Our customers inspect railway track on foot with hand gauges and a camera. We want to offer them a rail-mounted inspection robot that drives itself along the line while an operator stays close by.

1. **Volume and cost.** 30 a year. Aim for a works cost of 15,000 euros each, and no more than 4,000 euros of tooling in all.
2. **Track.** Gauge is 1,435 mm, taken 16 mm below the rail top. Rail heads are 70 to 73 mm wide. Curves go down to 300 m radius, gradients up to 30 in 1,000.
3. **Measuring.** Gauge from 1,420 to 1,460 mm, to within 1 mm; also cant and distance. It films the line from at least 0.85 m above the rail.
4. **Signalling.** It must never connect the two rails electrically.
5. **Speed.** At least 7 km/h on the level.
6. **Energy.** Four hours on one charge at an average of 160 W. Customers have 48 V chargers. The battery is changed beside the track without tools; a key is acceptable.
7. **Operator.** A standing person needs a screen, a start control and an emergency stop. The robot must also hold itself on the gradient if power fails.
8. **Off the track.** One person must be able to roll it across a workshop floor and test its drive there. Robot and floor support together weigh no more than 65 kg.
9. **Transport.** On its floor support, with parts removed if need be, it fits a van space 1.7 m wide, 0.95 m deep and 1.4 m high.
10. **Weather.** Outdoor work, including rain.
11. **Our shop.** We are a small machine builder with two fitters. We have no moulding machines and can't pay for moulds.

The designer's answer:

**What the track asks of the robot**

I take 50 kg for the robot alone.

- Climbing 30 in 1,000 takes 50 × 9.81 × 0.03 = 15 N. Rolling resistance at an assumed 2% adds 10 N. At an 80 mm roller, 25 N is 1.0 Nm.
- Gauge to 1 mm needs a reference that stays against the near rail, without play.
- The van's 1.7 m is less than the working width, so something long must come off.

**Where the weight stands**

| Layout | At the brief's limits | Result |
|---|---|---|
| Rigid frame over both rails | About 1,730 mm wide, over the van's 1,700 | Loses: the frame that squares everything would have to split |
| Tower over the near rail, one far roller | 100 N on one 25 mm axle: about 14 mm sag | Loses |
| Tower over the near rail, two axles to the far rail | 50 N on each: about 7 mm sag | Chosen |

The 50 N assumes a centre of mass about 300 mm from the near rail. Each axle is steel tube, 25 mm outside and 19.4 inside (I = 12,200 mm⁴). Its bearings are 531 mm apart, and the far rail's centre lies 863 mm beyond the outer one.

- Sag: 50 × 863² × 1,394 / (3 × 205,000 × 12,200) = 6.9 mm.
- Stress at that bearing: 50 × 863 × 12.5 / 12,200 = 44 MPa. S355 stands about 235 MPa in rotating bending, and roughly half of that under a clamped bearing, so the axle holds.

A 40 × 3 tube would sag 1.4 mm, but the pair would weigh nearly 4 kg more and need larger bearings. I accept the sag. It tilts the frame by about 0.26°, which calibration removes.

Each axle divides at x = 756 mm. A slit sleeve, 178 mm long with six M4 screws, clamps the halves. The far rollers turn freely on polymer bushes, so the sleeve carries bending but no drive torque, and a curve doesn't wind up the axle.

**Holding the near rail**

Flanged wheels need several millimetres of play, which spoils a 1 mm reading. I use plain rollers and guide the robot by the rail head. Two fixed rollers bear on its inner face, and two sprung ones press on the outer face. All are crowned to touch 16 mm below the rail top.

Each sprung head has two strong and two weak springs, 0.95 and 0.25 N/mm, compressed by 18 mm at rest. That gives 2 × 1.2 × 18 = 43 N. A 73 mm head adds 13 mm and raises it to 74 N. With the stronger pair below, the push acts 5 mm above the roller's crown and hardly tips the carrier. A cam lever draws each carrier back by 20 mm, so the robot can be lifted off.

**Reading the far rail**

A third bar carries a roller on a miniature linear guide. It reads from 1,364 to 1,479 mm through a draw-wire sensor good to 0.5 mm. A bare coil spring would throw the roller into rail joints. A 60 N gas spring damped to 25 mm/s moves it only 0.2 mm while a 20 mm gap passes at full speed. Its push also seats the fixed rollers on the near rail. The probe is set 7 mm high to allow for the sag.

Polyurethane tyres and an acetal probe bracket insulate the far rail.

**Drive and stopping**

The axle runs through its bearings, so the motor sits beside it and drives by belt. A 48 V, 200 W servo gives 0.64 Nm at 3,000 rpm. A 3:1 gearbox and 22 and 40 tooth pulleys make 5.45:1.

- Torque: 0.64 × 5.45 × 0.9 = 3.1 Nm, against 1.0 needed.
- Speed: 550 rpm on 80 mm is 8.3 km/h.
- Brake: 1.3 × 5.45 / 0.04 = 177 N at the tyre, against 15 N on the gradient.

The large pulley clamps the axle, which stays undrilled where it bends most. The brake is spring-applied, with a hand release for pushing a dead robot. The emergency stop acts through a safety relay on the drive's torque-off inputs, the contactor and the brake.

**Frame, tower and floor stand**

A 60 × 40 × 5 tube spine and two arms lie under 20 × 60 slotted beams. Dowels square them and bolts only clamp. The dowel holes are reamed through both pieces in one jig, so no separate hole patterns have to agree.

The tower is a skeleton of 20 mm profile, which takes slot nuts anywhere along its length. It lifts the camera and puts the stop button 791 mm above the rail. The castor stand holds the side beams in four saddles. All rollers hang free there, so the drive can be tested.

**Making thirty a year without moulds**

The tooling limit rules out injection moulding. I spend it on the frame's drill jig and one forming tool, for the left shell, whose rib and flared foot can't be bent from flat sheet.

| Pieces | Material | Process and what it asks |
|---|---|---|
| Spine, arms, beams, posts, carrying bar | 6063-T6 | Sawn stock; straight, with drilled holes |
| Blocks, carriers, box cover | 6061-T6 | Milled; round inside corners |
| Axles, gauge bar | S355 tube | Sawn or turned; black zinc |
| Side rollers; guide bushes | 303 stainless; phosphor bronze | Turned |
| Roller hubs; tyres | 6061-T6; TPU | Turned, then bonded |
| Front panel, rear cover | 5052-H32, 1.5 mm | Laser-cut and bent; 4 mm bend radius |
| Left shell | ASA, 5 mm | Thermoformed and routed; 3° draft |
| Right shell | ASA, 5 mm | Laser-cut and hot bent; plain faces |
| Console, battery door, cradles | PA12 | Printed; no tool |
| Probe bracket, rod abutment | Acetal | Milled |

I buy bearings, gearmotor, gas spring, linear guide, rubber grips, camera, scanner, computer and safety parts.

**Energy and cables**

A 48 V, 15 Ah pack holds 720 Wh: 4.5 hours at 160 W. It slides onto a blind-mate plug behind a keyed door, and the lock's cam holds it there. Isolated converters make 24 and 12 V. Chassis cables leave the tower through one plug. The scanner's lead runs in the far side beam's slot; clips on that beam hold the encoder and draw-wire leads.

**Assembly and service**

1. Dowel and bolt the frame; fit the sensor box, fixed rollers and gauge bar.
2. Build the near axles on the bench, lift them onto their dowels, then clamp on the far halves. Fit the guide heads.
3. Build the tower skeleton and fit its electronics.
4. Screw the left shell from inside, then the right one from outside. Fit the front panel, battery and rear cover. The carrying bar comes last, as the left shell passes through its place.

Removing the rear cover's six screws opens the electronics.

**Check against the brief**

- **Volume and shop:** every process suits 30 a year. That rate leaves the two fitters about seven working days a robot; whether they can keep to it isn't shown until the assembly hours are worked out.
- **Works cost and tooling:** not costed. Stock profile, printing, bent sheet and a single forming tool serve both. Before release I need a priced parts list, and quotes for the forming tool and the drill jig, which share the 4,000 euros.
- **Rail heads and curves:** met. The guides take heads from 60 to 80 mm. Over their 272 mm spacing, a 300 m curve bows 0.03 mm.
- **Gradient:** met on torque. One tyre does all the driving and needs a grip of about 0.13, so wet rail is to be tested.
- **Gauge:** range met; 1 mm accuracy to be tested. Outward movement is followed only at 25 mm/s, or 11 mm per metre of track at full speed; where the gauge widens faster, the robot must drive slower.
- **Cant and distance:** to be tested on a reference track.
- **Camera height:** met, 975 mm.
- **Insulation:** met dry, by 6 mm of polyurethane round each far hub and by the acetal bracket; wet leakage to be tested.
- **Speed:** 8.3 km/h by gearing, met.
- **Four hours, 48 V:** met by calculation at 160 W with a new pack only: 720 Wh against 640. Aged to 80% it gives 3.6 hours, so a pack of about 17 Ah that fits the tray must be found. The buyer must also say whether the customers' chargers match a lithium pack's end voltage and plug.
- **Battery change:** met, with a key.
- **Operator controls and holding without power:** met, subject to the same wet grip.
- **Floor use and mass:** met at an estimated 58 kg with stand; to be weighed.
- **Van:** met with the far axle halves off and laid in the stand's cradles: about 1,540 wide, 850 deep and 1,264 high.
- **Rain:** to be tested. Sponge seams and filtered air are meant to keep rain out, but I claim no sealing grade. The gearmotor, axle encoder, draw-wire sensor and radars stand outside the tower, and sealed types of each have yet to be specified.

The main trade-off is below the rail top. The guide heads hang 43 mm under it and the probe bracket 24 mm, so the robot must be lifted over points and crossings. At 50 kg that can injure one or two people, so there are handholds for four: a bar bolted across the arms' near ends, and a rubber grip on each far axle half. The bar lies 50 mm outside the near rail's middle and the grips 933 mm inside it. The far pair carry 50 × 350 / 983 = 18 kg, or 9 kg each, and the near pair 32 kg, or 16 kg each. The key switch is off meanwhile, so that no axle can be driven. With the far halves off for the van, the far pair hold the stand's far side rail instead. Before release the buyer must confirm that customers can send four people for each lift, also on and off the track. The jig-reamed frame pieces also stay together as a marked set.

design.py (build123d, millimetres) builds the pieces and their assembly, and ends with product, the parts list, where each made piece names the folder of its shop programs. Its other words: bodies: what moves as one, the first standing still; joins: how the copies of a body hold; joints: a tree, each at 0 in the pose drawn; stops: copies that meet at the end of a range; loops: pins that close a linkage; couples: gears, screws, belts and cables; followers: pushed along until they touch; springs: their two ends; cables: drawn only; order: each copy with the way it comes from, and how far; show: about six seconds of the product at work; along: threaded on before the wire is fixed; yearly: how many are made in a year; spec: the ratings, loads, sizes and flows of such a product; drives: what moves each axis; unit: two parts of one bought reducer or screw; tolerances: datums, sizes and fits that matter, by piece. Part 1 of 5:

FILE: design.py
"""Rail inspection robot on its castor stand.

x runs across the track from the middle of the near rollers, y along it, z up from the floor.
The tower's pieces are drawn from its foot up, about the middle of its upper part's width.
"""
from collections import namedtuple
from functools import cache
from math import acos, atan2, cos, degrees, hypot, radians, sin, tan

from build123d import *


LEFT = (-1, 0, 0)
RIGHT = (1, 0, 0)
FRONT = (0, -1, 0)
BACK = (0, 1, 0)
DOWN = (0, 0, -1)
UP = (0, 0, 1)
SIDES = (-1, 1)
LEAD_IN = 0.5
EDGE_BREAK = 0.3  # brushed onto the cut edges of long pieces that a hand meets
PITCH = {3: 0.5, 4: 0.7, 5: 0.8, 6: 1, 8: 1.25, 10: 1.5}
CLEARANCE = {3: 3.4, 4: 4.5, 5: 5.5, 6: 6.6, 8: 9}

# Slotted profiles: a slot's flank as (half width, depth); slots 6 and 8 take the usual slot nuts
SLOT_6 = [(3.1, 0), (3.1, 1.8), (5.5, 1.8), (5.5, 3.4), (2.8, 6.1)]
SLOT_8 = [(4.1, 0), (4.1, 3), (10, 3), (10, 7.5), (5, 12.5)]
BAR = 20
RAIL = 40
PROFILE_R = 1.5
BEAM_W = 60
ARM_W = 60
ARM_H = 40
ARM_WALL = 5
ARM_BOLT_Y = 16
ARM_BOLT_Z = 8
DOWEL_D = 5
DOWEL_L = 24
DOWEL_IN = 14  # as far as it enters a beam
KEY_ACCESS = 10  # passes an M5 head and its key

# Stand
CASTOR_H = 48
CASTOR_D = 40
CASTOR_TRAIL = 9
STAND_X = (67, 675)
STAND_Y = (-345, 310)  # the rear cross rail's place
STAND_Z = CASTOR_H + RAIL / 2
STAND_TOP = CASTOR_H + RAIL
SIDE_RAIL_L = STAND_Y[1] - STAND_Y[0] + RAIL
CROSS_RAIL_L = STAND_X[1] - STAND_X[0] - RAIL
CASTOR_X = (STAND_X[0] + 32, STAND_X[1] - 32)
STAND_POST_W = 80
STAND_POST_H = 130
STAND_POST_WALL = 3
TIE_X = 20
TIE_HEAD = (11, 9)  # counterbore
SADDLE_T = 10
SADDLE_SPIGOT = 5
SADDLE_CHEEK = 12
SADDLE_LEAD = 4
SADDLE_SEAT = BEAM_W + 1
SADDLE_LIP_W = 35
END_CAP_T = 2
SADDLE_LIP_Y = -END_CAP_T - 1
CRADLE_X = (240, 502)
CRADLE_R = 19
CRADLE_WALL = 5
CRADLE_Z = 22
CRADLE_H = 36
CRADLE_FOOT_L = 100
CRADLE_FOOT_T = 5
CRADLE_SCREW = 36
WIDE_WASHER_T = 1.2
LINER_T = 4
LINER_L = 44
LINER_BEND = 4
LINER_LEG = CRADLE_H - CRADLE_Z - LINER_BEND
LINER_FLAP = 4

# Chassis
BEAM_Z = STAND_TOP + STAND_POST_H + SADDLE_T  # underside of the side beams, top of the arms
BEAM_X = (STAND_X[0] + TIE_X, STAND_X[1] - TIE_X)
BEAM_L = STAND_Y[1] - STAND_Y[0]
FRAME_TOP = BEAM_Z + BAR
ARM_Z = BEAM_Z - ARM_H / 2
ARM_Y = 136
ARM_X = -107
ARM_L = 500
SPINE_X = BEAM_X[0] - BEAM_W / 2
SPINE_L = 640
BEARER_X = 356
BEARER_L = 2 * ARM_Y + ARM_W
ARM_SLOT = (14, 130, 6)  # start, end and width of the two slots in an arm's top
ARM_PLUG = (49, 29.5, 40)
ARM_PLUG_SCREWS = (12, 30)
SPINE_DOWEL_Y = 20
HOLD_DOWN = 10  # wing screws, from the beam's ends
RADAR_X = 220
RADAR_SCREW = 15
CLIP_Y = (-150, 20, 200)
CLIP_EYE = 7  # cable clips on the far side beam
CARRY_X = -58  # the carrying bar, clear of the arm plugs
CARRY_L = 600

# Axles: the bearing seats take self-aligning insert bearings PE25, 25 x 62 x 17
AXLE_Y = 230
AXLE_Z = 155
AXLE_D = 25
AXLE_BORE = 19.4
ROLLER_D = 80
HUB_D = 68
HUB_RECESS_D = 58
HUB_FLOOR = 5
HUB_HOLE = 20
HUB_BOSS = (40, 18)
TYRE_BORE = HUB_D + 0.1  # polyurethane, bonded to its hub; it insulates the rails from each other
NEAR_X = -45
NEAR_L = 85
NEAR_RECESS = 25
FAR_X = 1465
FAR_L = 120
FAR_RECESS = (15, 30)  # the outer one
FAR_CORE = (FAR_X + FAR_RECESS[0], FAR_X + FAR_L - FAR_RECESS[1])
ROLLER_BUSH = (28, 21)  # flanged plain bearing 25 x 28 x 21
ROLLER_FLANGE = (35, 1.5)
SHIM_T = 1
END_PLAY = 0.1
CIRCLIP_T = 1.2  # DIN 471 for 25
GROOVE = (23.9, 1.3)
CIRCLIP_X = [x + s * (ROLLER_FLANGE[1] + SHIM_T + END_PLAY) for x, s in zip(FAR_CORE, SIDES)]
PIN_D = 5
PIN_L = 40
HUB_PIN_X = NEAR_X + NEAR_L + HUB_BOSS[1] / 2
AXLE_START = NEAR_X + NEAR_RECESS + HUB_FLOOR
AXLE_JOINT = 756
AXLE_END = FAR_CORE[1] + 8
AXLE_L = AXLE_JOINT - AXLE_START
FAR_AXLE_L = AXLE_END - AXLE_JOINT
SLEEVE_L = 178
SLEEVE_X = AXLE_JOINT - SLEEVE_L / 2
SLEEVE_D = 40
SLIT_W = 1.5
SLEEVE_SCREWS = (10, 44, 78)  # either side of the joint
SLEEVE_SEAT = (16, 6)  # a clamp screw's head, from the axis
SLEEVE_HEAD_D = 8
GRIP_X = 860  # rubber grips on the far halves, for carrying
GRIP_D = 33
GRIP_L = 130
BEARING_D = 62
BEARING_W = 17
BEARING_COLLAR = (37.5, 32)
SHOULDER_D = 54
SEAT_GRIP = 0.02
BLOCK_T = 20
BLOCK_R = 36
BLOCK_H = BEAM_Z - AXLE_Z
FOOT_T = 11
FOOT_SCREW = 45
FOOT_END = 7
BLOCK_X = (BEAM_X[0] + BAR, BEAM_X[1] - BAR)
ENCODER_SCREWS = [(-20, 32), (20, 32)]
ENCODER_GAP = 6  # the encoder rides on its axle, clear of the block

# Travel drive: HTD 5M belt, 290 long; 52 mm gearmotor
BELT_PITCH = 5
BELT_W = 15
BELT_T = 1.7
PULLEY_X = 600
FLANGE_T = 1.5
MOTOR_TEETH = 22
AXLE_TEETH = 40
MOTOR_FLANGE = 40
AXLE_FLANGE = 70
AXLE_PULLEY_HUB = (40, 14)
PULLEY_SCREW_Z = -(AXLE_PULLEY_HUB[1] + SLIT_W) / 2  # the hub's slits and clamp screw
PULLEY_W = BELT_W + 1 + 2 * FLANGE_T
MOTOR_AT = (50, 43)  # from the front axle, back and up
MOTOR_D = 52
PILOT_D = 32
MOTOR_PCD = 44
MOTOR_SHAFT = 12
MOTOR_WEB = 7
TENSION = 2
MOTOR_RECESS_D = MOTOR_D + 1
PILOT_SLOT = PILOT_D + 0.2
MOTOR_ANGLE = degrees(atan2(MOTOR_AT[1], MOTOR_AT[0]))
MOTOR_X = BLOCK_X[1] - BLOCK_T / 2 + MOTOR_WEB
DRIVE_SCREW = 93
GEARBOX_L = 50
MOTOR_L = 90
BRAKE_L = 32
ENCODER_L = 24
GEARBOX_RATIO = 3
MOTOR_NM = 0.64
MOTOR_PEAK_NM = 1.9
MOTOR_RPM = 3000
EFFICIENCY = 0.9
RATIO = GEARBOX_RATIO * AXLE_TEETH / MOTOR_TEETH
GUARD_SPAN = (26, 53)
GUARD_SCREW = (38, 15)
GUARD_T = 2
GUARD_GAP = 1.5  # around the pulleys' flanges

# Side rollers on two 608 bearings, 8 x 22 x 7: only their crown meets the rail head, at the gauge point 16 under its top
RAIL_TOP = AXLE_Z - ROLLER_D / 2
GAUGE_POINT = 16
SIDE_D = 32
SIDE_LAND = 2
SIDE_BODY_D = 27
SIDE_TIP_D = 25
SIDE_H = 19
SIDE_DROP = 3
SIDE_LIP = 2
SIDE_BEARING_D = 22
SIDE_BEARING_W = 7
SIDE_GRIP = 0.01  # M7, for a lightly loaded outer ring that turns
SPACER_D = 12
SPACER_BORE = 8.2
SPACER_L = SIDE_DROP + SIDE_LIP
DATUM_X = 44
DATUM_D = 24
DATUM_SPIGOT = 16
DATUM_WASHER_T = 2
DATUM_SHORT = 0.5  # the spigot ends under the arm's top, so that the bolt clamps the arm
DATUM_L = BEAM_Z - ARM_H - RAIL_TOP

# Guide heads, drawn about the middle of their four springs: they grip rail heads from 60 wide, and the lever opens them to 80
HEAD_Z = 120
HEAD_W = 94
HEAD_H = 76
SPRING_Y = 37
SPRING_Z = 27
HANGER_T = 8
HANGER_TAB = (24, 48)
CARRIER_X = -73
CARRIER_T = 8
LUG_L = 26
LUG_W = 24
LUG_H = 16
GUIDE_X = -48
GUIDE_TRAVEL = 21
BUSH_D = 10
BUSH_L = 27
BUSH_FLANGE_D = 13
BUSH_FLANGE_T = 8
GUIDE_BOLT_D = 6
# The lower springs are the stronger pair, so that all four push at the height of the roller and the eye bolt
GUIDE_SPRING = dict(wire=1.2, outer=16, active_coils=6, free_length=52, fitted_length=CARRIER_X - ARM_X)
UPPER_SPRING = dict(wire=0.8, outer=13.5, active_coils=7, free_length=52, fitted_length=CARRIER_X - ARM_X)
GUIDE_BOLT_L = CARRIER_X - ARM_X + HANGER_T + BUSH_FLANGE_T
EYE_Z = -16
STOP_SCREW_AT = (20, 4)
STOP_SCREW_L = 45
CAM_R = 9
CAM_LIFT = 20
CAM_CORNER = 2.5
CAM_BACK = 13
LEVER_L = 66
LEVER_W = 16
LEVER_ANGLE = 74
EYE_BOLT_D = 6
EYE_W = 7
WAVE_T = 0.5
FORK_W = EYE_W + 0.7  # the wave washer in this gap holds the lever where it is put
FORK_FLOOR = 7.5
FORK_ANGLE = 45
LEVER_X = ARM_X - HANGER_T - CAM_R

# Gauge slide: size 12 miniature guide, M3 on a 20 square; it reads gauges from 1364 to 1479
GAUGE_X = 420
GAUGE_L = 952
GAUGE_Z = 162
GAUGE_WALL = 3
GAUGE_BOLTS = (440, 600)
GAUGE_DOWEL = -11  # from each bolt
GAUGE_TRAVEL = 115
GAUGE_PAD_H = BEAM_Z - ARM_H - GAUGE_Z - BAR / 2
GAUGE_PAD_L = 36
CARRIAGE_X = 1190
CARRIAGE_L = 45
GUIDE_H = 13
GUIDE_SCREWS = (55, 105, 155)
SLIDE_T = 5
SLIDE_Z = GAUGE_Z - BAR / 2 - GUIDE_H
TAB_X = CARRIAGE_X - 10
BRACKET_X = 1294
BRACKET_Y = -2
BRACKET_L = 90
BRACKET_T = 16
BRACKET_LOW = -17
BRACKET_HIGH = 28
BRACKET_WINDOW = (41, 6, 28)  # middle and width across flats
BRACKET_LUG = (22, 28)
BRACKET_SCREWS = (-8, 4)
BRACKET_R = 5.5
PROBE_X = 1376
PROBE_RISE = 7  # axles and bar sag by this on the track, and bring the crown to the gauge point
ABUTMENT_X = 850
ABUTMENT_L = 40
ABUTMENT_TOP = 21
ROD_Y = 24
ROD_D = 10
ROD_X = 745
ROD_L = TAB_X - ROD_X
OVERRUN = 5  # of the guide, past the gas spring's stop
# Gas spring 6/15: it lets the slide out at a finger's pace, also where the rail has a gap
GAS_X = 590
GAS_L = 145
GAS_D = 15
GAS_ROD_D = 6
GAS_STUD = 8
ANCHOR_SIZE = (25, 20, 30)
ANCHOR_SCREWS = (5, 15)
LATCH_X = ABUTMENT_X + ABUTMENT_L / 2
LATCH_D = 4
LATCH_LIFT = 6
WIRE_SENSOR_X = 520
WIRE_SENSOR_SCREW = 10
WIRE_Z = 150.5

# Scanner, on the far side beam's rear end: it sweeps the whole cross-section of the line, behind the robot
SCANNER_Y = 300
SCANNER_Z = 42
SCANNER_SCREW = 17
SCANNER_FOOT = 45
SCANNER_SHEET = 3
SCANNER_FEET = [(s * BAR, -28) for s in SIDES]
SCANNER_SOCKET = (15, 14)

# Sensor box
BOX_Y = -294
BOX_W = 88
BOX_D = 92
BOX_H = 44
BOX_WALL = 3
BOX_BASE_T = 5
BOX_GASKET = (1, 0.8)  # free and squeezed
BOX_SCREW = (37, 39)
BOX_FOOT = (BAR, 32)
IMU_SCREW = (13, 16)
BOX_SOCKETS = [(3, 10), (22, 10)]
BOX_GROMMET = (20, 27)

# Tower
TOWER_X = 187
HALF = 142
BAY_X = 205
SHELL_T = 5
SHEET_T = 1.5
SHEET_R = 4
FRONT_Y = -244
BAY_FRONT_Y = -304
REAR_Y = 90
BAY_REAR_Y = 220
HEM_Z = -5
KNEE_Z = 147
LEDGE_Z = 204
WAIST_Z = 213
BROW_Z = 683
ROOF_Z = 786
SLOPE = 37
EAVE = 22
RIDGE_Y = FRONT_Y + (ROOF_Z - BROW_Z) / tan(radians(SLOPE))
ROOF_END_Y = REAR_Y - EAVE
SEAM = 0.5
RIM_H = 9
RIM_R = 8.5
DRAFT = 3
RIB_H = 57
RIB_W = 90
RIB_TOP = 750
RIB_CORNER = 16
RIB_BLEND = 8
FLARE_H = 55
FLARE_Y = (-202, 120)
FLARE_Z = -105
FLARE_R = 108
FLARE_ANGLE = 15
FLARE_BLEND = 9
FLARE_HEM = -18
SKIRT_Y = 103
SKIRT_Z = -61
ACCESS_AT = 147
ACCESS_W = 28
ACCESS_Z = (-7, 16)
STRIP_W = 66
STRIP_FOOT_W = 76
STRIP_T = 3
STRIP_Z = (-38, 738)
STATUS_Z = 575
RIB_WINDOW_W = 40
SEAL_W = 4  # sponge strip behind every seam
SEAL_T = 4
SEAL_SQUEEZE = 1
FOOT_SEAL_T = 20

# Skeleton
BASE_T = 5
DECK_T = 4
LEG_L = 130
POST_L = 480
BOSS = 12
BOSS_L = 60
BOSS_BEVEL = 3
POST_HOLE = 7  # lets the shells grow with heat, and passes the driver to the post opposite
COLLAR = (6, 12)
SEAL_WASHER_T = 3
DECK_Z = BASE_T + LEG_L
POST_Z = DECK_Z + DECK_T
HEAD_PLATE_Z = POST_Z + POST_L
STRUT_D = 16
STRUT_L = ROOF_Z - SHEET_T - HEAD_PLATE_Z - DECK_T
POST_X, BAY_LEG_X = (x - SHELL_T - BOSS - BAR / 2 for x in (HALF, BAY_X))
STUD_BASE_T = 1.5
INSET = SHEET_T + BAR / 2
FRONT_INSET = INSET + STUD_BASE_T
POSTS = [(s * POST_X, y) for y in (FRONT_Y + FRONT_INSET, REAR_Y - INSET) for s in SIDES]
LEGS = [(-POST_X, BAY_FRONT_Y + FRONT_INSET), (5, BAY_FRONT_Y + FRONT_INSET), (BAY_LEG_X, -276), (-POST_X, BAY_REAR_Y - INSET),
        (BAY_LEG_X, BAY_REAR_Y - INSET)]
STRUTS = [(s * 70, 52) for s in SIDES]
POST_BOSSES = (140, 400)
POST_SIDE = (180, 360)
POST_STUDS = (100, 425)
POST_MOUNTS = (26, 455)
POST_COVER = (120, 440)
LEG_BOSS = 90
LEG_SIDE = 70
LEG_STUD = 55
LEG_COVER = 30
BASE_SCREWS = [(BEAM_X[0] + BAR - TOWER_X, y) for y in (-240, -70, 170)] + [(BEARER_X + BAR - TOWER_X, y) for y in (-140, 0, 140)]
PLATE_X = (-HALF + RIM_H + 2, BAY_X - SHELL_T - 2)
DECK_X = (-128, 195)
MAST_X = -129
MAST_W = 60
MAST_T = 2
MAST_FLANGE = 24
MAST_SCREWS = [(MAST_X + 16, s * 18) for s in SIDES]
STATUS_SIZE = (40, 170)
STATUS_POSTS = [(s * 14, z) for s in SIDES for z in (-78, 22)]
STATUS_STANDOFF = 12
MOUNT_L = 15
PANEL_T = 2
PANEL_Z = (146, 612)
PANEL_Y = FRONT_Y + FRONT_INSET + BAR / 2 + MOUNT_L

# Battery bay
DOOR_X = (20, 189)
DOOR_Z = (13.5, 131.5)
DOOR_T = 10
DOOR_SKIN = 3
DOOR_RIM = 5
DOOR_PIN = 3
DOOR_PIN_L = 16
HINGE = (DOOR_X[1] - DOOR_T / 2, BAY_FRONT_Y + DOOR_T / 2)
LOCK_AT = (82, 69)
LOCK_D = 16
PULL_AT = (114, 76)
PULL_L = 38
MAGNET_AT = (34, 126)
LOCK_FLATS = 14
LOCK_T = 23
LOCK_SQUARE = 6.5
LOCK_CAM_L = 51
LOCK_CAM_W = 16
LOCK_CAM_T = 4
DOOR_SWING = 100
HINGE_GAP = 1.5
STAY_EYE = (-110, 9)
STAY_PIN = (74, -270)
STAY_Z = 127
STAY_T = 1.5
STAY_W = 13
STAY_FELT = 7
STAY_SHUT, STAY_OPEN = ((Vector(HINGE) + Vector(STAY_EYE).rotate(Axis.Z, a) - Vector(STAY_PIN)).length for a in (0, DOOR_SWING))
BATTERY_X = 94
BATTERY_SIZE = (134, 338, 105)
BATTERY_Y = -276
TRAY_Z = 15
TRAY_H = 40
TRAY_END = 92
MOUTH_Y = (BAY_FRONT_Y + DOOR_T, -262)
MOUTH_W = 146
MOUTH_FLARE = (4, 8)
MOUTH_SCREWS = [(s * 45, -269) for s in SIDES]
TRAY_LINER_T = 1
GROMMET_HOLE = 12
PACK_GUIDE_AT = (122, -292)
PACK_GUIDE_SIZE = (30, 13, 332)
PACK_GUIDE_RAMP = 50
PACK_GUIDE_SCREWS = (35, 312)
TRAY_FEET = [(BATTERY_X + x, y) for x in (-48, 32) for y in (-240, 50)]
PLUG_Y = BATTERY_Y + BATTERY_SIZE[1]
PLUG_SCREW = 18
REED_OFFSET = 7  # the magnet's pole faces one blade of the reed, beside the dead zone at its middle
REED_AT = (MAGNET_AT[0] + REED_OFFSET, -287)
REED_SCREW = 7
SERVO_AT = (-36, 30)
SERVO_SCREW = (26, 55)
SOCKET_AT = (-250, 38)
SOCKET_SCREW = 29

# Console and fittings: buttons take 22.3 holes, antenna sockets 6.5
HOOD_W = 240
HOOD_T = 9
HOOD_PROUD = 13
HOOD_RISE = 21
HOOD_Z = 620
HOOD_L = 185
HOOD_R = 10
HOOD_BEND_Z = BROW_Z + (HOOD_RISE - HOOD_PROUD * sin(radians(SLOPE))) / cos(radians(SLOPE))
FRAME_W = 236
FRAME_L = 180
SCREEN_S = 92
GLASS = (222, 172, 2.5)
SCREEN_MODULE = (212, 165, 8)  # 9.7 inch, 197 x 148 in view
SCREEN_BODY = (200, 120)  # the housing behind the module
HOOD_SLOPE_SCREWS = [(s * 113, v) for s in SIDES for v in (22, 154)]
HOOD_FRONT_SCREWS = [(s * 108, 632) for s in SIDES]
HOOD_PANEL_HOLE = 3.6  # ISO 273 coarse for M3, as the printed hood's inserts stray
HOOD_FRAME_HOLE = 3.8  # wider still, as the frame is printed too
CLAMP_L = 236
CLAMP_W = 14
CLAMP_T = 2
CLAMP_S = 42
CLAMP_SCREW = 80
BUTTON_Z = 658
STOP_X = -83
KEY_X = 39
START_X = 83
BUTTON_HOLE = 22.3
BUTTON_PANEL = 4
BUTTON_ROOM = 30
LAMP_Z = 514
LAMP_NECK = 25
LAMP_PCD = 52
CAMERA_R = 56
BALL_R = 52
CAMERA_BASE_H = 10
BALL_Z = 56
CAMERA_PCD = 76
CAMERA_TILT = 35
ANTENNAS = [(s * 108, 59) for s in SIDES]
ANTENNA_L = 230
ANTENNA_HOLE = 6.5
CAMERA_HOLE = 24
FAN_Z = 520
FAN_SCREW = 71.5
OUTLET_AT = (30, 75)
VENT_D = 76
GRILLE = (92, 14)
FILTER_T = 5

# Units on the electronics plate: middle (x, z), size (wide, high, deep), half pitch of the ears across
Unit = namedtuple("Unit", "at size ears")
UNITS = {
    "Router": Unit((-45, 568), (100, 60, 28), 0),
    "Computer": Unit((0, 434), (190, 140, 55), 80),
    "Safety relay": Unit((58, 306), (34, 90, 95), 0),
    "Precharge relay": Unit((91, 300), (22, 60, 58), 0),
    "Converter 24 V": Unit((-70, 200), (50, 80, 36), 0),
    "Converter 12 V": Unit((-12, 200), (50, 80, 36), 0),
    "Contactor": Unit((42, 200), (42, 66, 58), 0),
    "Fuse holder": Unit((84, 200), (24, 70, 30), 0),
}
EAR = (12, 2)
BOARD_AT = (-30, 301)
BOARD_SIZE = (130, 90)
BOARD_T = 1.6
BOARD_CORNER = 2
BOARD_STANDOFF = 10
BOARD_POSTS = [(i * (BOARD_SIZE[0] / 2 - 5), j * (BOARD_SIZE[1] / 2 - 5)) for i in SIDES for j in SIDES]
# The control board's plugs, from its middle; each is pulled straight off the board
BOARD_PLUGS = {"supply": (-44, -35), "lamp": (-22, -35), "fan": (0, -35), "status": (22, -35), "brake": (44, -35),
               "computer": (-40, 36), "door": (-16, 36), "radar": (8, 36), "stop": (36, 36)}
STATUS_PLUG = (0, -66)


# ---------------------------------------------------------------- features

Bore = namedtuple("Bore", "at along d depth kind sink", defaults=("drilled", 0))


def clear(at, along, m, depth, sink=0):
    """A through hole for a screw Mm, countersunk to the diameter sink."""
    return Bore(at, along, CLEARANCE[m], depth, "drilled", sink)


def tapped(at, along, m, depth, kind="tapped"):
    """A thread Mm: "tapped" through, "blind", or in a profile's "port"."""
    return Bore(at, along, m, depth, kind)


def drill(bores):
    for b in bores:
        with Locations(Plane(b.at, z_dir=b.along)):
            rod(b.d, 0, b.depth, mode=Mode.SUBTRACT)
            if b.kind == "blind":
                rod(b.d - PITCH[b.d], 0, b.depth + 3 * PITCH[b.d], mode=Mode.SUBTRACT)
            if b.kind == "reamed":
                add(turned([(0, 0), (b.d / 2, 0), (b.d / 2, b.depth + 2), (0, b.depth + 2 + 0.3 * b.d)]), mode=Mode.SUBTRACT)
            if b.sink:
                Cone(b.sink / 2, 0, b.sink / 2, align=(Align.CENTER, Align.CENTER, Align.MIN), mode=Mode.SUBTRACT)


def rod(d, z0, z1, at=(0, 0), mode=Mode.ADD):
    with Locations((*at, (z0 + z1) / 2)):
        Cylinder(d / 2, z1 - z0, mode=mode)


def block(xs, ys, zs, mode=Mode.ADD):
    with Locations(tuple((a + b) / 2 for a, b in (xs, ys, zs))):
        Box(*(abs(b - a) for a, b in (xs, ys, zs)), mode=mode)


def about(width, middle=0):
    return middle - width / 2, middle + width / 2


def outline(points, plane=Plane.XY):
    """A face through corners (u, v) or (u, v, radius)."""
    corners = [p[:2] for p in points]
    if sum(a[0] * b[1] - a[1] * b[0] for a, b in zip(corners, corners[1:] + corners[:1])) < 0:
        corners.reverse()
    with BuildSketch(plane) as sketch:
        Polygon(*corners, align=None)
        for u, v, r in (p for p in points if len(p) == 3):
            fillet(sketch.vertices().sort_by_distance((u, v, 0))[0], r)
    return sketch.sketch


def mirrored(half):
    return [*half, *((-p[0], *p[1:]) for p in reversed(half))]


def pad(w, h, r, at=(0, 0), plane=Plane.XY):
    with BuildSketch(plane) as sketch:
        with Locations(at):
            RectangleRounded(w, h, r)
    return sketch.sketch


def folded(line, t, r, plane):
    """The section of a bent sheet: one face follows line, the metal lies to its right."""
    ways = [(Vector(b) - Vector(a)).normalized() for a, b in zip(line, line[1:])]
    near, far = [], []
    for p, a, b in zip(line, [ways[0], *ways], [*ways, ways[-1]]):
        q = Vector(p) + Vector((a + b).Y, -(a + b).X) * (t / (1 + a.dot(b)))
        turn = a.cross(b).Z
        radii = [(), ()] if abs(turn) < 1e-9 else [(r,), (r + t,)] if turn > 0 else [(r + t,), (r,)]
        near.append((*p, *radii[0]))
        far.append((q.X, q.Y, *radii[1]))
    return outline(near + far[::-1], plane)


def turned(profile, bores=()):
    """A solid of revolution about z, from (radius, z) corners."""
    with BuildPart() as part:
        revolve(outline(profile, Plane.XZ), Axis.Z)
        drill(bores)
    return part.part


def ring(d, bore, z0, z1):
    return turned([(bore / 2, z0), (d / 2, z0), (d / 2, z1), (bore / 2, z1)])


def sawn(section, length, bores=()):
    with BuildPart() as part:
        extrude(section, length, UP)
        drill(bores)
    return part.part


def hexagon(flats, z0, z1, mode=Mode.ADD):
    corners = [(flats / 2 / cos(radians(30)) * cos(radians(a)), flats / 2 / cos(radians(30)) * sin(radians(a)))
               for a in range(0, 360, 60)]
    extrude(outline(corners, Plane.XY.offset(z0)), z1 - z0, UP, mode=mode)


def circle_points(pcd, count, start=0):
    return [(pcd / 2 * cos(radians(start + 360 * k / count)), pcd / 2 * sin(radians(start + 360 * k / count)))
            for k in range(count)]


def corners_of(half_x, half_y):
    return sorted({(i * half_x, j * half_y) for i in SIDES for j in SIDES})


def facing(at, z, x=None):
    return Plane(at, x_dir=x, z_dir=z).location


# ---------------------------------------------------------------- profiles

def slot_face(flank, depth_from):
    return outline(mirrored([(w, depth_from - d) for w, d in flank]))


@cache
def bar_section(cells):
    """20 mm profile, one or three cells wide, with M5 cores."""
    middles = [BAR * (k - (cells - 1) / 2) for k in range(cells)]
    slot = slot_face(SLOT_6, BAR / 2)
    hollow = outline(mirrored([(2.7, 8.2), (2.7, 6.2), (6.1, 2.8), (6.1, -2.8), (2.7, -6.2), (2.7, -8.2)]))
    with BuildSketch() as sketch:
        RectangleRounded(cells * BAR, BAR, PROFILE_R)
        with Locations(*[Location((x, 0), a) for x in middles for a in (0, 180)], Location((middles[0], 0), 90),
                       Location((middles[-1], 0), -90)):
            add(slot, mode=Mode.SUBTRACT)
        for x in middles:
            with Locations((x, 0)):
                Circle((5 - PITCH[5]) / 2, mode=Mode.SUBTRACT)
        for x in middles[1:]:
            with Locations((x - BAR / 2, 0)):
                add(hollow, mode=Mode.SUBTRACT)
    return sketch.sketch


@cache
def rail_section():
    """40 mm profile with an M8 core."""
    slot = slot_face(SLOT_8, RAIL / 2)
    with BuildSketch() as sketch:
        RectangleRounded(RAIL, RAIL, 2 * PROFILE_R)
        with PolarLocations(0, 4):
            add(slot, mode=Mode.SUBTRACT)
        with GridLocations(30, 30, 2, 2):
            RectangleRounded(5.5, 5.5, 1, mode=Mode.SUBTRACT)
        Circle(3.4, mode=Mode.SUBTRACT)
    return sketch.sketch


def box_section(w, h, wall):
    """Stock rectangular tube."""
    with BuildSketch() as sketch:
        RectangleRounded(w, h, PROFILE_R)
        Rectangle(w - 2 * wall, h - 2 * wall, mode=Mode.SUBTRACT)
    return sketch.sketch


def dowel_hole(at, along, depth):
    return Bore(at, along, DOWEL_D, depth, "reamed")


def end_threads(m, length, depth, kind="port"):
    return [tapped((0, 0, 0), UP, m, depth, kind), tapped((0, 0, length), DOWN, m, depth, kind)]


# ---------------------------------------------------------------- stand

# The cross rails' screws lie with their heads in the side rails' slots; these holes pass the key
KEY_HOLE = 7
SLOT_LIP = SLOT_8[1][1]
SIDE_RAIL_BORES = [Bore((-RAIL / 2, 0, z), RIGHT, KEY_HOLE, RAIL) for z in (RAIL / 2, SIDE_RAIL_L - RAIL / 2)]
CROSS_RAIL_BORES = end_threads(8, CROSS_RAIL_L, 20)
TIE_SEAT = SADDLE_T - TIE_HEAD[1]
SADDLE_BORES = [*(clear((s * TIE_X, 0, TIE_SEAT), DOWN, 6, TIE_SEAT + SADDLE_SPIGOT) for s in SIDES),
                tapped((0, HOLD_DOWN, SADDLE_T), DOWN, 5, SADDLE_T + SADDLE_SPIGOT)]


def make_stand_side_rail():
    """Its ends stay open, so their edges are broken."""
    with BuildPart() as part:
        extrude(rail_section(), SIDE_RAIL_L)
        chamfer(edges().filter_by(Plane.XY), EDGE_BREAK)
        drill(SIDE_RAIL_BORES)
    return part.part


def make_stand_cross_rail():
    return sawn(rail_section(), CROSS_RAIL_L, CROSS_RAIL_BORES)


def make_stand_post():
    """Two tie screws clamp it between its saddle and the rails."""
    return sawn(box_section(STAND_POST_W, RAIL, STAND_POST_WALL), STAND_POST_H)


def make_saddle():
    """Its cheeks and its lip lead the side beam's end in, and keep it there."""
    top, seat, edge, inside = SADDLE_T + SADDLE_CHEEK, SADDLE_SEAT / 2, STAND_POST_W / 2, 2 * STAND_POST_WALL + 0.6
    with BuildPart() as part:
        block(about(STAND_POST_W), about(RAIL), (0, SADDLE_T))
        extrude(pad(STAND_POST_W - inside, RAIL - inside, 2), -SADDLE_SPIGOT)
        for s in SIDES:
            extrude(outline([(s * seat, SADDLE_T), (s * edge, SADDLE_T), (s * edge, top), (s * (seat + SADDLE_LEAD), top),
                             (s * seat, top - SADDLE_LEAD)], Plane.XZ), RAIL / 2, both=True)
        extrude(outline([(SADDLE_LIP_Y, SADDLE_T), (-RAIL / 2, SADDLE_T), (-RAIL / 2, top), (SADDLE_LIP_Y - SADDLE_LEAD, top),
                         (SADDLE_LIP_Y, top - SADDLE_LEAD)], Plane.YZ), SADDLE_LIP_W / 2, both=True)
        for s in SIDES:
            rod(TIE_HEAD[0], TIE_SEAT, top, (s * TIE_X, 0), Mode.SUBTRACT)
        drill(SADDLE_BORES)
    return part.part


def make_cradle():
    """Holds one end of a far axle half that is taken off; the other end lies on the rear cross rail."""
    side = CRADLE_R + CRADLE_WALL
    with BuildPart() as part:
        extrude(pad(CRADLE_FOOT_L, RAIL - 8, 4), CRADLE_FOOT_T)
        block(about(2 * side), about(RAIL), (0, CRADLE_H))
        with BuildSketch(Plane.XZ):
            with Locations((0, CRADLE_Z + CRADLE_H / 2)):
                SlotCenterToCenter(CRADLE_H, 2 * CRADLE_R, rotation=90)
        extrude(amount=RAIL, both=True, mode=Mode.SUBTRACT)
        fillet(part.edges().filter_by(Axis.Y).group_by(Axis.Z)[-1].sort_by(Axis.X)[1:3], LINER_BEND)
        drill([clear((s * CRADLE_SCREW, 0, 0), UP, 5, CRADLE_FOOT_T) for s in SIDES])
    return part.part


def make_cradle_liner():
    """Its ends turn out over the cradle's walls."""
    r, under = CRADLE_R - LINER_T, LINER_LEG + LINER_BEND
    tip = CRADLE_R + LINER_BEND + LINER_FLAP
    with BuildPart() as part:
        with BuildSketch(Plane.XZ):
            Circle(CRADLE_R)
            Circle(r, mode=Mode.SUBTRACT)
            split(bisect_by=Plane.XZ)
            for s in SIDES:
                add(outline([(s * r, 0), (s * CRADLE_R, 0), (s * CRADLE_R, under, LINER_BEND), (s * tip, under),
                             (s * tip, under + LINER_T), (s * r, under + LINER_T, LINER_BEND + LINER_T)]))
        extrude(amount=LINER_L / 2, both=True)
    return part.part


# ---------------------------------------------------------------- chassis

def crossing(x):
    """Two bolts, corner to corner, where a beam at x lies on an arm: (x, y from the arm's middle)."""
    return [(x + s * BAR, s * ARM_BOLT_Y) for s in SIDES]


def wall_bolt(y, z, side=1):
    """A bolt through a tube's top wall (side -1: its bottom), and the hole opposite by which it is put in."""
    return [clear((y, side * ARM_H / 2, z), (0, -side, 0), 5, ARM_WALL),
            Bore((y, -side * ARM_H / 2, z), (0, side, 0), KEY_ACCESS, ARM_WALL)]


# Dowels square the frame and set the axles; the bolts only clamp. Spine, arms, side beams and bearer are clamped square in
# the drill jig, and each dowel hole between them is drilled and reamed through both pieces; they stay together as a marked set.
ARM_BOLTS = crossing(BEAM_X[0]) + crossing(BEARER_X)
SPINE_BOLTS = ARM_BOLTS + [(BEAM_X[1] + x, y) for x, y in corners_of(BAR, ARM_BOLT_Y)]
ARM_DOWELS = (BEAM_X[0], BEARER_X)
SPINE_DOWELS = [(x, s * SPINE_DOWEL_Y) for x in (*BEAM_X, BEARER_X) for s in SIDES]
BEAM_DOWELS = [s * y for y in (SPINE_DOWEL_Y, ARM_Y) for s in SIDES]
ARM_BORES = [*(b for x, y in ARM_BOLTS for b in wall_bolt(y, x - ARM_X)),
             *(dowel_hole((0, ARM_H / 2, x - ARM_X), FRONT, ARM_WALL) for x in ARM_DOWELS),
             *(clear((0, -ARM_H / 2, z), BACK, 6, ARM_WALL) for z in ARM_PLUG_SCREWS),
             *(clear((s * ARM_BOLT_Y, -ARM_H / 2, CARRY_X - ARM_X), BACK, 5, ARM_WALL) for s in SIDES),
             Bore((0, -ARM_H / 2, DATUM_X - ARM_X), BACK, DATUM_SPIGOT, ARM_H, "reamed"),
             *(clear((-ARM_W / 2, 0, RADAR_X + s * RADAR_SCREW - ARM_X), RIGHT, 4, ARM_W) for s in SIDES)]
SPINE_BORES = [*(b for x, y in SPINE_BOLTS for b in wall_bolt(y, x - SPINE_X)),
               *(b for x in GAUGE_BOLTS for b in wall_bolt(0, x - SPINE_X, -1)),
               *(dowel_hole((y, ARM_H / 2, x - SPINE_X), FRONT, ARM_WALL) for x, y in SPINE_DOWELS),
               *(dowel_hole((0, -ARM_H / 2, x + GAUGE_DOWEL - SPINE_X), BACK, ARM_WALL) for x in GAUGE_BOLTS)]
SIDE_BEAM_BORES = [*(clear((0, -BAR / 2, z), BACK, 5, BAR) for z in (HOLD_DOWN, BEAM_L - HOLD_DOWN)),
                   *(dowel_hole((0, -BAR / 2, y - STAND_Y[0]), BACK, BAR) for y in BEAM_DOWELS),
                   *(dowel_hole((-BAR, -BAR / 2, s * AXLE_Y - STAND_Y[0]), BACK, BAR) for s in SIDES)]
BEARER_BORES = [dowel_hole((0, -BAR / 2, y + BEARER_L / 2), BACK, BAR) for y in BEAM_DOWELS]
CARRY_BOLTS = [s * ARM_Y + v for s in SIDES for v in (-ARM_BOLT_Y, ARM_BOLT_Y)]  # through the slots in the arms' tops
CARRYING_BAR_BORES = [clear((0, BAR / 2, y + CARRY_L / 2), FRONT, 5, BAR) for y in CARRY_BOLTS]
PLUG_FLOOR = ARM_WALL - ARM_H / 2
ARM_PLUG_END_BORES = [tapped((u, v, 0), UP, 6, 14, "blind") for u, v in corners_of(ARM_BOLT_Y, ARM_BOLT_Z)]
ARM_PLUG_BORES = [tapped((0, PLUG_FLOOR, z), BACK, 6, 17, "blind") for z in ARM_PLUG_SCREWS]


def arm_slots():
    start, end, wide = ARM_SLOT
    with BuildSketch(Plane.XZ.offset(-ARM_H / 2)) as sketch:
        with Locations(*[(s * ARM_BOLT_Y, (start + end) / 2) for s in SIDES]):
            SlotOverall(end - start, wide, rotation=90)
    return sketch.sketch


def make_arm():
    with BuildPart() as part:
        extrude(box_section(ARM_W, ARM_H, ARM_WALL), ARM_L)
        extrude(arm_slots(), ARM_WALL, FRONT, mode=Mode.SUBTRACT)
        drill(ARM_BORES)
    return part.part


def make_arm_plug():
    """Screwed to the arm's floor; the hanger is screwed to it."""
    w, h, length = ARM_PLUG
    with BuildPart() as part:
        block(about(w), (PLUG_FLOOR, PLUG_FLOOR + h), (0, length))
        chamfer(edges().filter_by(Plane.XZ), 0.3)
        drill(ARM_PLUG_END_BORES + ARM_PLUG_BORES)
    return part.part


def make_spine():
    return sawn(box_section(ARM_W, ARM_H, ARM_WALL), SPINE_L, SPINE_BORES)


def make_side_beam():
    return sawn(bar_section(3), BEAM_L, SIDE_BEAM_BORES)


def make_bearer():
    return sawn(bar_section(3), BEARER_L, BEARER_BORES)


def make_carrying_bar():
    """Two people lift the robot's near side by it."""
    return sawn(box_section(BAR, BAR, GAUGE_WALL), CARRY_L, CARRYING_BAR_BORES)


def make_scanner_bracket():
    top = SCANNER_Z + 25
    with BuildPart() as part:
        extrude(folded([(0, top), (0, 0), (-SCANNER_FOOT, 0)], SCANNER_SHEET, SCANNER_SHEET, Plane.YZ), BEAM_W / 2, both=True)
        drill([*(clear((*p, 0), UP, 5, SCANNER_SHEET) for p in SCANNER_FEET),
               *(clear((s * SCANNER_SCREW, 0, SCANNER_Z), FRONT, 4, SCANNER_SHEET) for s in SIDES),
               Bore((0, 0, SCANNER_Z), FRONT, SCANNER_SOCKET[0] + 5, SCANNER_SHEET)])
    return part.part


# ---------------------------------------------------------------- axles

def seat_face():
    r, s = (BEARING_D - SEAT_GRIP) / 2, SHOULDER_D / 2
    return outline([(0, 0), (s, 0), (s, BLOCK_T - BEARING_W), (r, BLOCK_T - BEARING_W), (r, BLOCK_T - LEAD_IN),
                    (r + LEAD_IN, BLOCK_T), (0, BLOCK_T)], Plane.XZ)


def foot_bores(*places):
    return [*(clear((x, BLOCK_H, BLOCK_T / 2), FRONT, 5, FOOT_T) for x in places),
            dowel_hole((0, BLOCK_H, BLOCK_T / 2), FRONT, DOWEL_L - DOWEL_IN + 4)]


FOOT_Y = BLOCK_H - FOOT_T
FOOT_X = FOOT_SCREW + FOOT_END
FOOT_R = 4.5
ENCODER_BORES = [tapped((x, y, 0), UP, 3, 8, "blind") for x, y in ENCODER_SCREWS]
BEARING_BLOCK_BORES = foot_bores(-FOOT_SCREW, FOOT_SCREW)
DRIVE_BLOCK_BORES = foot_bores(-FOOT_SCREW, DRIVE_SCREW)
MOTOR_SCREWS = [(MOTOR_AT[0] + u, MOTOR_AT[1] + v) for u, v in circle_points(MOTOR_PCD, 4, MOTOR_ANGLE + 45)]
GUARD_SCREWS = [(GUARD_SCREW[0], s * GUARD_SCREW[1]) for s in SIDES]
GUARD_BORES = [tapped(tuple(Vector(p).rotate(Axis.Z, MOTOR_ANGLE)), UP, 3, 10, "blind") for p in GUARD_SCREWS]


def make_bearing_block():
    with BuildPart() as part:
        extrude(outline(mirrored([(BLOCK_R, 0), (BLOCK_R, FOOT_Y, FOOT_R), (FOOT_X, FOOT_Y), (FOOT_X, BLOCK_H)])), BLOCK_T)
        rod(2 * BLOCK_R, 0, BLOCK_T)
        revolve(seat_face(), Axis.Z, mode=Mode.SUBTRACT)
        drill(BEARING_BLOCK_BORES + ENCODER_BORES)
    return part.part


def make_drive_block():
    """A bearing block that also carries the gearmotor, in slots that tension the belt."""
    cheek, end = DRIVE_SCREW - FOOT_SCREW + BLOCK_R, DRIVE_SCREW + FOOT_END
    with BuildPart() as part:
        extrude(outline([(-BLOCK_R, -BLOCK_R, BLOCK_R), (BLOCK_R / 2, -BLOCK_R, BLOCK_R), (cheek, 20, 20),
                         (cheek, FOOT_Y, FOOT_R), (end, FOOT_Y), (end, BLOCK_H),
                         (-FOOT_X, BLOCK_H), (-FOOT_X, FOOT_Y), (-BLOCK_R, FOOT_Y, FOOT_R)]), BLOCK_T)
        revolve(seat_face(), Axis.Z, mode=Mode.SUBTRACT)
        with BuildSketch(Plane.XY.offset(MOTOR_WEB)):
            with Locations(MOTOR_AT):
                SlotCenterToCenter(2 * TENSION, MOTOR_RECESS_D, rotation=MOTOR_ANGLE)
        extrude(amount=BLOCK_T, mode=Mode.SUBTRACT)
        with BuildSketch():
            with Locations(MOTOR_AT):
                SlotCenterToCenter(2 * TENSION, PILOT_SLOT, rotation=MOTOR_ANGLE)
            with Locations(*MOTOR_SCREWS):
                SlotCenterToCenter(2 * TENSION, CLEARANCE[4], rotation=MOTOR_ANGLE)
        extrude(amount=BLOCK_T, mode=Mode.SUBTRACT)
        drill(DRIVE_BLOCK_BORES + GUARD_BORES)
    return part.part


def tip_radius(teeth):
    return teeth * BELT_PITCH / radians(360) - 0.57


def make_nip_guard():
    """Fills the belt's loop between the flanges, so that no finger is drawn in; x points to the motor."""
    big, span, block_face = tip_radius(AXLE_TEETH), hypot(*MOTOR_AT), BLOCK_X[1] - BLOCK_T / 2 - PULLEY_X
    wrap = acos((big - tip_radius(MOTOR_TEETH)) / span)
    with BuildPart() as part:
        for beyond_belt, low, high in ((BELT_T + 2, -GUARD_T, 1), (-4.5, 1, PULLEY_W)):
            edge = [(x, (big + beyond_belt - x * cos(wrap)) / sin(wrap)) for x in GUARD_SPAN]
            extrude(outline([*edge, *((x, -y) for x, y in edge[::-1])], Plane.XY.offset(low)), high - low)
        for p in GUARD_SCREWS:
            rod(7, PULLEY_W, block_face, p)
        rod(AXLE_FLANGE + 2 * GUARD_GAP, -GUARD_T, block_face, mode=Mode.SUBTRACT)
        rod(MOTOR_FLANGE + 2 * (GUARD_GAP + TENSION), -GUARD_T, block_face, (span, 0), Mode.SUBTRACT)
        drill([clear((*p, -GUARD_T), UP, 3, GUARD_T + block_face) for p in GUARD_SCREWS])
    return part.part


def cross_pin(d, z):
    """Drilled for a spring pin, which takes up what two holes are out of line."""
    return Bore((-d / 2, 0, z), RIGHT, PIN_D, d)


def tube_profile(d, bore, length, outer=LEAD_IN, inner=LEAD_IN):
    """A sleeve with a lead-in at each end, outside and in."""
    r, b = d / 2, bore / 2
    mouth = lambda z, way: [(b + inner, z), (b, z + way * inner)] if inner else [(b, z)]
    return [(r - outer, 0), (r, outer), (r, length - outer), (r - outer, length), *mouth(length, -1), *mouth(0, 1)[::-1]]


def recess_profile(end, way, depth):
    """From the rim's corner, over the end face, down to the floor of a hub's recess."""
    r, c = HUB_D / 2, HUB_RECESS_D / 2
    return [(r, end + way), (r - 1, end), (c + LEAD_IN, end), (c, end + way * LEAD_IN), (c, end + way * depth)]


def tyre_profile(length):
    return tube_profile(ROLLER_D, TYRE_BORE, length, 1)


AXLE_PLAY = 0.03  # its zinc takes half of this
AXLE_PROFILE, FAR_AXLE_PROFILE = (tube_profile(AXLE_D - AXLE_PLAY, AXLE_BORE, length, 0.3, 0) for length in (AXLE_L, FAR_AXLE_L))
AXLE_BORES = [cross_pin(AXLE_D, HUB_PIN_X - AXLE_START)]
GROOVES = [sorted((x - AXLE_JOINT, x + s * GROOVE[1] - AXLE_JOINT)) for x, s in zip(CIRCLIP_X, SIDES)]
NEAR_HUB_L = NEAR_L + HUB_BOSS[1]
NEAR_HUB_PROFILE = [*recess_profile(0, 1, NEAR_RECESS)[::-1], (HUB_D / 2, NEAR_L - 1), (HUB_D / 2 - 1, NEAR_L),
                    (HUB_BOSS[0] / 2, NEAR_L), *tube_profile(HUB_BOSS[0], AXLE_D, NEAR_HUB_L, 1)[2:6],
                    (AXLE_D / 2, NEAR_RECESS + HUB_FLOOR), (HUB_HOLE / 2, NEAR_RECESS + HUB_FLOOR), (HUB_HOLE / 2, NEAR_RECESS)]
NEAR_HUB_BORES = [cross_pin(HUB_BOSS[0], HUB_PIN_X - NEAR_X)]
BUSH_SEAT_R = ROLLER_BUSH[0] / 2
FAR_HUB_PROFILE = [*recess_profile(0, 1, FAR_RECESS[0])[::-1], *recess_profile(FAR_L, -1, FAR_RECESS[1]),
                   (BUSH_SEAT_R + 1, FAR_L - FAR_RECESS[1]), (BUSH_SEAT_R, FAR_L - FAR_RECESS[1] - 1),
                   (BUSH_SEAT_R, FAR_RECESS[0] + 1), (BUSH_SEAT_R + 1, FAR_RECESS[0])]
SLEEVE_PROFILE = tube_profile(SLEEVE_D, AXLE_D, SLEEVE_L, 1)
SLEEVE_HEADS = [(*SLEEVE_SEAT, SLEEVE_L / 2 + s * z) for s in SIDES for z in SLEEVE_SCREWS]
SLEEVE_BORES = [*(clear(p, FRONT, 4, SLEEVE_SEAT[1] - SLIT_W / 2) for p in SLEEVE_HEADS),
                *(tapped((x, -SLIT_W / 2, z), FRONT, 4, 14) for x, _, z in SLEEVE_HEADS)]


def make_axle_half():
    return turned(AXLE_PROFILE, AXLE_BORES)


def make_far_axle():
    """Its roller turns on it between two circlips, so that the robot follows a curve."""
    with BuildPart() as part:
        add(turned(FAR_AXLE_PROFILE))
        for z0, z1 in GROOVES:
            add(ring(AXLE_D, GROOVE[0], z0, z1), mode=Mode.SUBTRACT)
    return part.part


def make_near_hub():
    """The axle stops on the floor of its bore; the pin in its boss lies clear of the tyre."""
    return turned(NEAR_HUB_PROFILE, NEAR_HUB_BORES)


def make_far_hub():
    return turned(FAR_HUB_PROFILE)


def make_near_tyre():
    return turned(tyre_profile(NEAR_L))


def make_far_tyre():
    return turned(tyre_profile(FAR_L))

def make_axle_sleeve():
    """Slit along one side; three screws draw it shut on each axle half."""
    with BuildPart() as part:
        add(turned(SLEEVE_PROFILE))
        block((0, SLEEVE_D), about(SLIT_W), (0, SLEEVE_L), Mode.SUBTRACT)
        drill([*(Bore(p, BACK, SLEEVE_HEAD_D, SLEEVE_D / 2) for p in SLEEVE_HEADS), *SLEEVE_BORES])
    return part.part


# ---------------------------------------------------------------- guide heads

SIDE_SEAT_R = (SIDE_BEARING_D - SIDE_GRIP) / 2
SIDE_LIP_R = 8.5
CROWN_Z = about(SIDE_LAND, SIDE_DROP + SIDE_H - GAUGE_POINT)
# The taper under the crown leads the roller onto the rail, and clears the ledge of a worn head
SIDE_ROLLER_PROFILE = [(SIDE_TIP_D / 2, 0), *((SIDE_D / 2, z) for z in CROWN_Z),
                       (SIDE_BODY_D / 2, CROWN_Z[1] + (SIDE_D - SIDE_BODY_D) / 2),
                       *tube_profile(SIDE_BODY_D, SIDE_BEARING_D, SIDE_H, 1)[2:4], (SIDE_LIP_R, SIDE_H),
                       (SIDE_LIP_R, SIDE_H - SIDE_LIP), (SIDE_SEAT_R, SIDE_H - SIDE_LIP),
                       (SIDE_SEAT_R, LEAD_IN), (SIDE_SEAT_R + LEAD_IN, 0)]
SPACER_PROFILE = tube_profile(SPACER_D, SPACER_BORE, SPACER_L, 0.2, 0)
BUSH_BORE = GUIDE_BOLT_D + 0.2  # so that all four bolts run free
BUSH_GRIP = 0.04
BUSH_PROFILE = [(BUSH_BORE / 2, 0), (BUSH_FLANGE_D / 2, 0), (BUSH_FLANGE_D / 2, BUSH_FLANGE_T),
                ((BUSH_D + BUSH_GRIP) / 2, BUSH_FLANGE_T),
                *tube_profile(BUSH_D + BUSH_GRIP, BUSH_BORE, BUSH_L, LEAD_IN, 0)[2:5]]
SPIGOT_R = (DATUM_SPIGOT - 0.02) / 2
SPIGOT_END = DATUM_L + ARM_H - DATUM_SHORT
DATUM_PROFILE = [(0, 0), (DATUM_D / 2 - LEAD_IN, 0), (DATUM_D / 2, LEAD_IN), (DATUM_D / 2, DATUM_L), (SPIGOT_R, DATUM_L),
                 (SPIGOT_R, SPIGOT_END - LEAD_IN), (SPIGOT_R - LEAD_IN, SPIGOT_END), (0, SPIGOT_END)]
DATUM_BORES = [*end_threads(8, SPIGOT_END, 20, "blind"), Bore((0, -DATUM_D / 2, DATUM_L - 25), BACK, 6, DATUM_D)]
SPRINGS = corners_of(SPRING_Y, SPRING_Z)
HANGER_SCREWS = [(u, ARM_Z - HEAD_Z + v) for u, v in corners_of(ARM_BOLT_Y, ARM_BOLT_Z)]
HANGER_BORES = [*(clear((*p, 0), UP, 6, HANGER_T) for p in HANGER_SCREWS + [(0, EYE_Z)]),
                *(Bore((*p, 0), UP, BUSH_D, HANGER_T, "reamed", BUSH_D + 2 * LEAD_IN) for p in SPRINGS),
                tapped((*STOP_SCREW_AT, 0), UP, 8, HANGER_T)]
LUG_Y = RAIL_TOP - HEAD_Z
CARRIER_BORES = [*(tapped((*p, CARRIER_T), DOWN, 5, CARRIER_T) for p in SPRINGS),
                 tapped((0, EYE_Z, CARRIER_T), DOWN, 6, CARRIER_T)]
LUG_BORES = [tapped((0, LUG_Y, GUIDE_X - CARRIER_X), BACK, 8, LUG_H)]
LEVER_BORES = [Bore((0, 0, LEVER_W / 2), DOWN, 6, LEVER_W, "reamed")]


def make_side_roller():
    return turned(SIDE_ROLLER_PROFILE)


def make_roller_spacer():
    return turned(SPACER_PROFILE)


def make_datum_post():
    """Its spigot locates it in both walls of the arm; a bar in its cross hole holds it while its screws are tightened."""
    return turned(DATUM_PROFILE, DATUM_BORES)


def make_guide_bush():
    return turned(BUSH_PROFILE)


def coil(spring):
    return ring(spring["outer"], spring["outer"] - 2 * spring["wire"], 0, spring["fitted_length"])


def make_guide_spring():
    return coil(GUIDE_SPRING)


def make_upper_spring():
    return coil(UPPER_SPRING)


def make_hanger():
    """The lever's cam bears on the tab at its foot."""
    top, tab = BEAM_Z - HEAD_Z, HANGER_TAB[0] / 2
    with BuildPart() as part:
        extrude(outline(mirrored([(tab, -HANGER_TAB[1], 3), (tab, -HEAD_H / 2, 4), (HEAD_W / 2, -HEAD_H / 2, 4),
                                  (HEAD_W / 2, HEAD_H / 2, 4), (ARM_W / 2, HEAD_H / 2, 4), (ARM_W / 2, top, 3)])), HANGER_T)
        extrude(pad(36, 26, 4, (0, HEAD_H / 2 + 15)), HANGER_T, mode=Mode.SUBTRACT)
        drill(HANGER_BORES)
    return part.part


def make_carrier():
    """The springs press it toward the rail; the roller hangs from its lug."""
    with BuildPart() as part:
        extrude(pad(HEAD_W, HEAD_H, 4), CARRIER_T)
        block(about(LUG_W), (LUG_Y, LUG_Y + LUG_H), (0, CARRIER_T + LUG_L))
        drill(CARRIER_BORES + LUG_BORES)
    return part.part


def fork_face():
    """The pocket for the eye bolt, whose shank meets one end of it on each of the cam's flats."""
    way = Vector(cos(radians(FORK_ANGLE)), -sin(radians(FORK_ANGLE)))
    floor = Plane(way * -FORK_FLOOR, x_dir=(-way.Y, way.X, 0), z_dir=way)
    high, low = (floor.x_dir.dot(Vector(p)) for p in ((CAM_R, EYE_BOLT_D / 2), (-EYE_BOLT_D / 2, -CAM_R - CAM_LIFT)))
    return pad(high - low, FORK_W, 3.1, ((high + low) / 2, 0), floor)
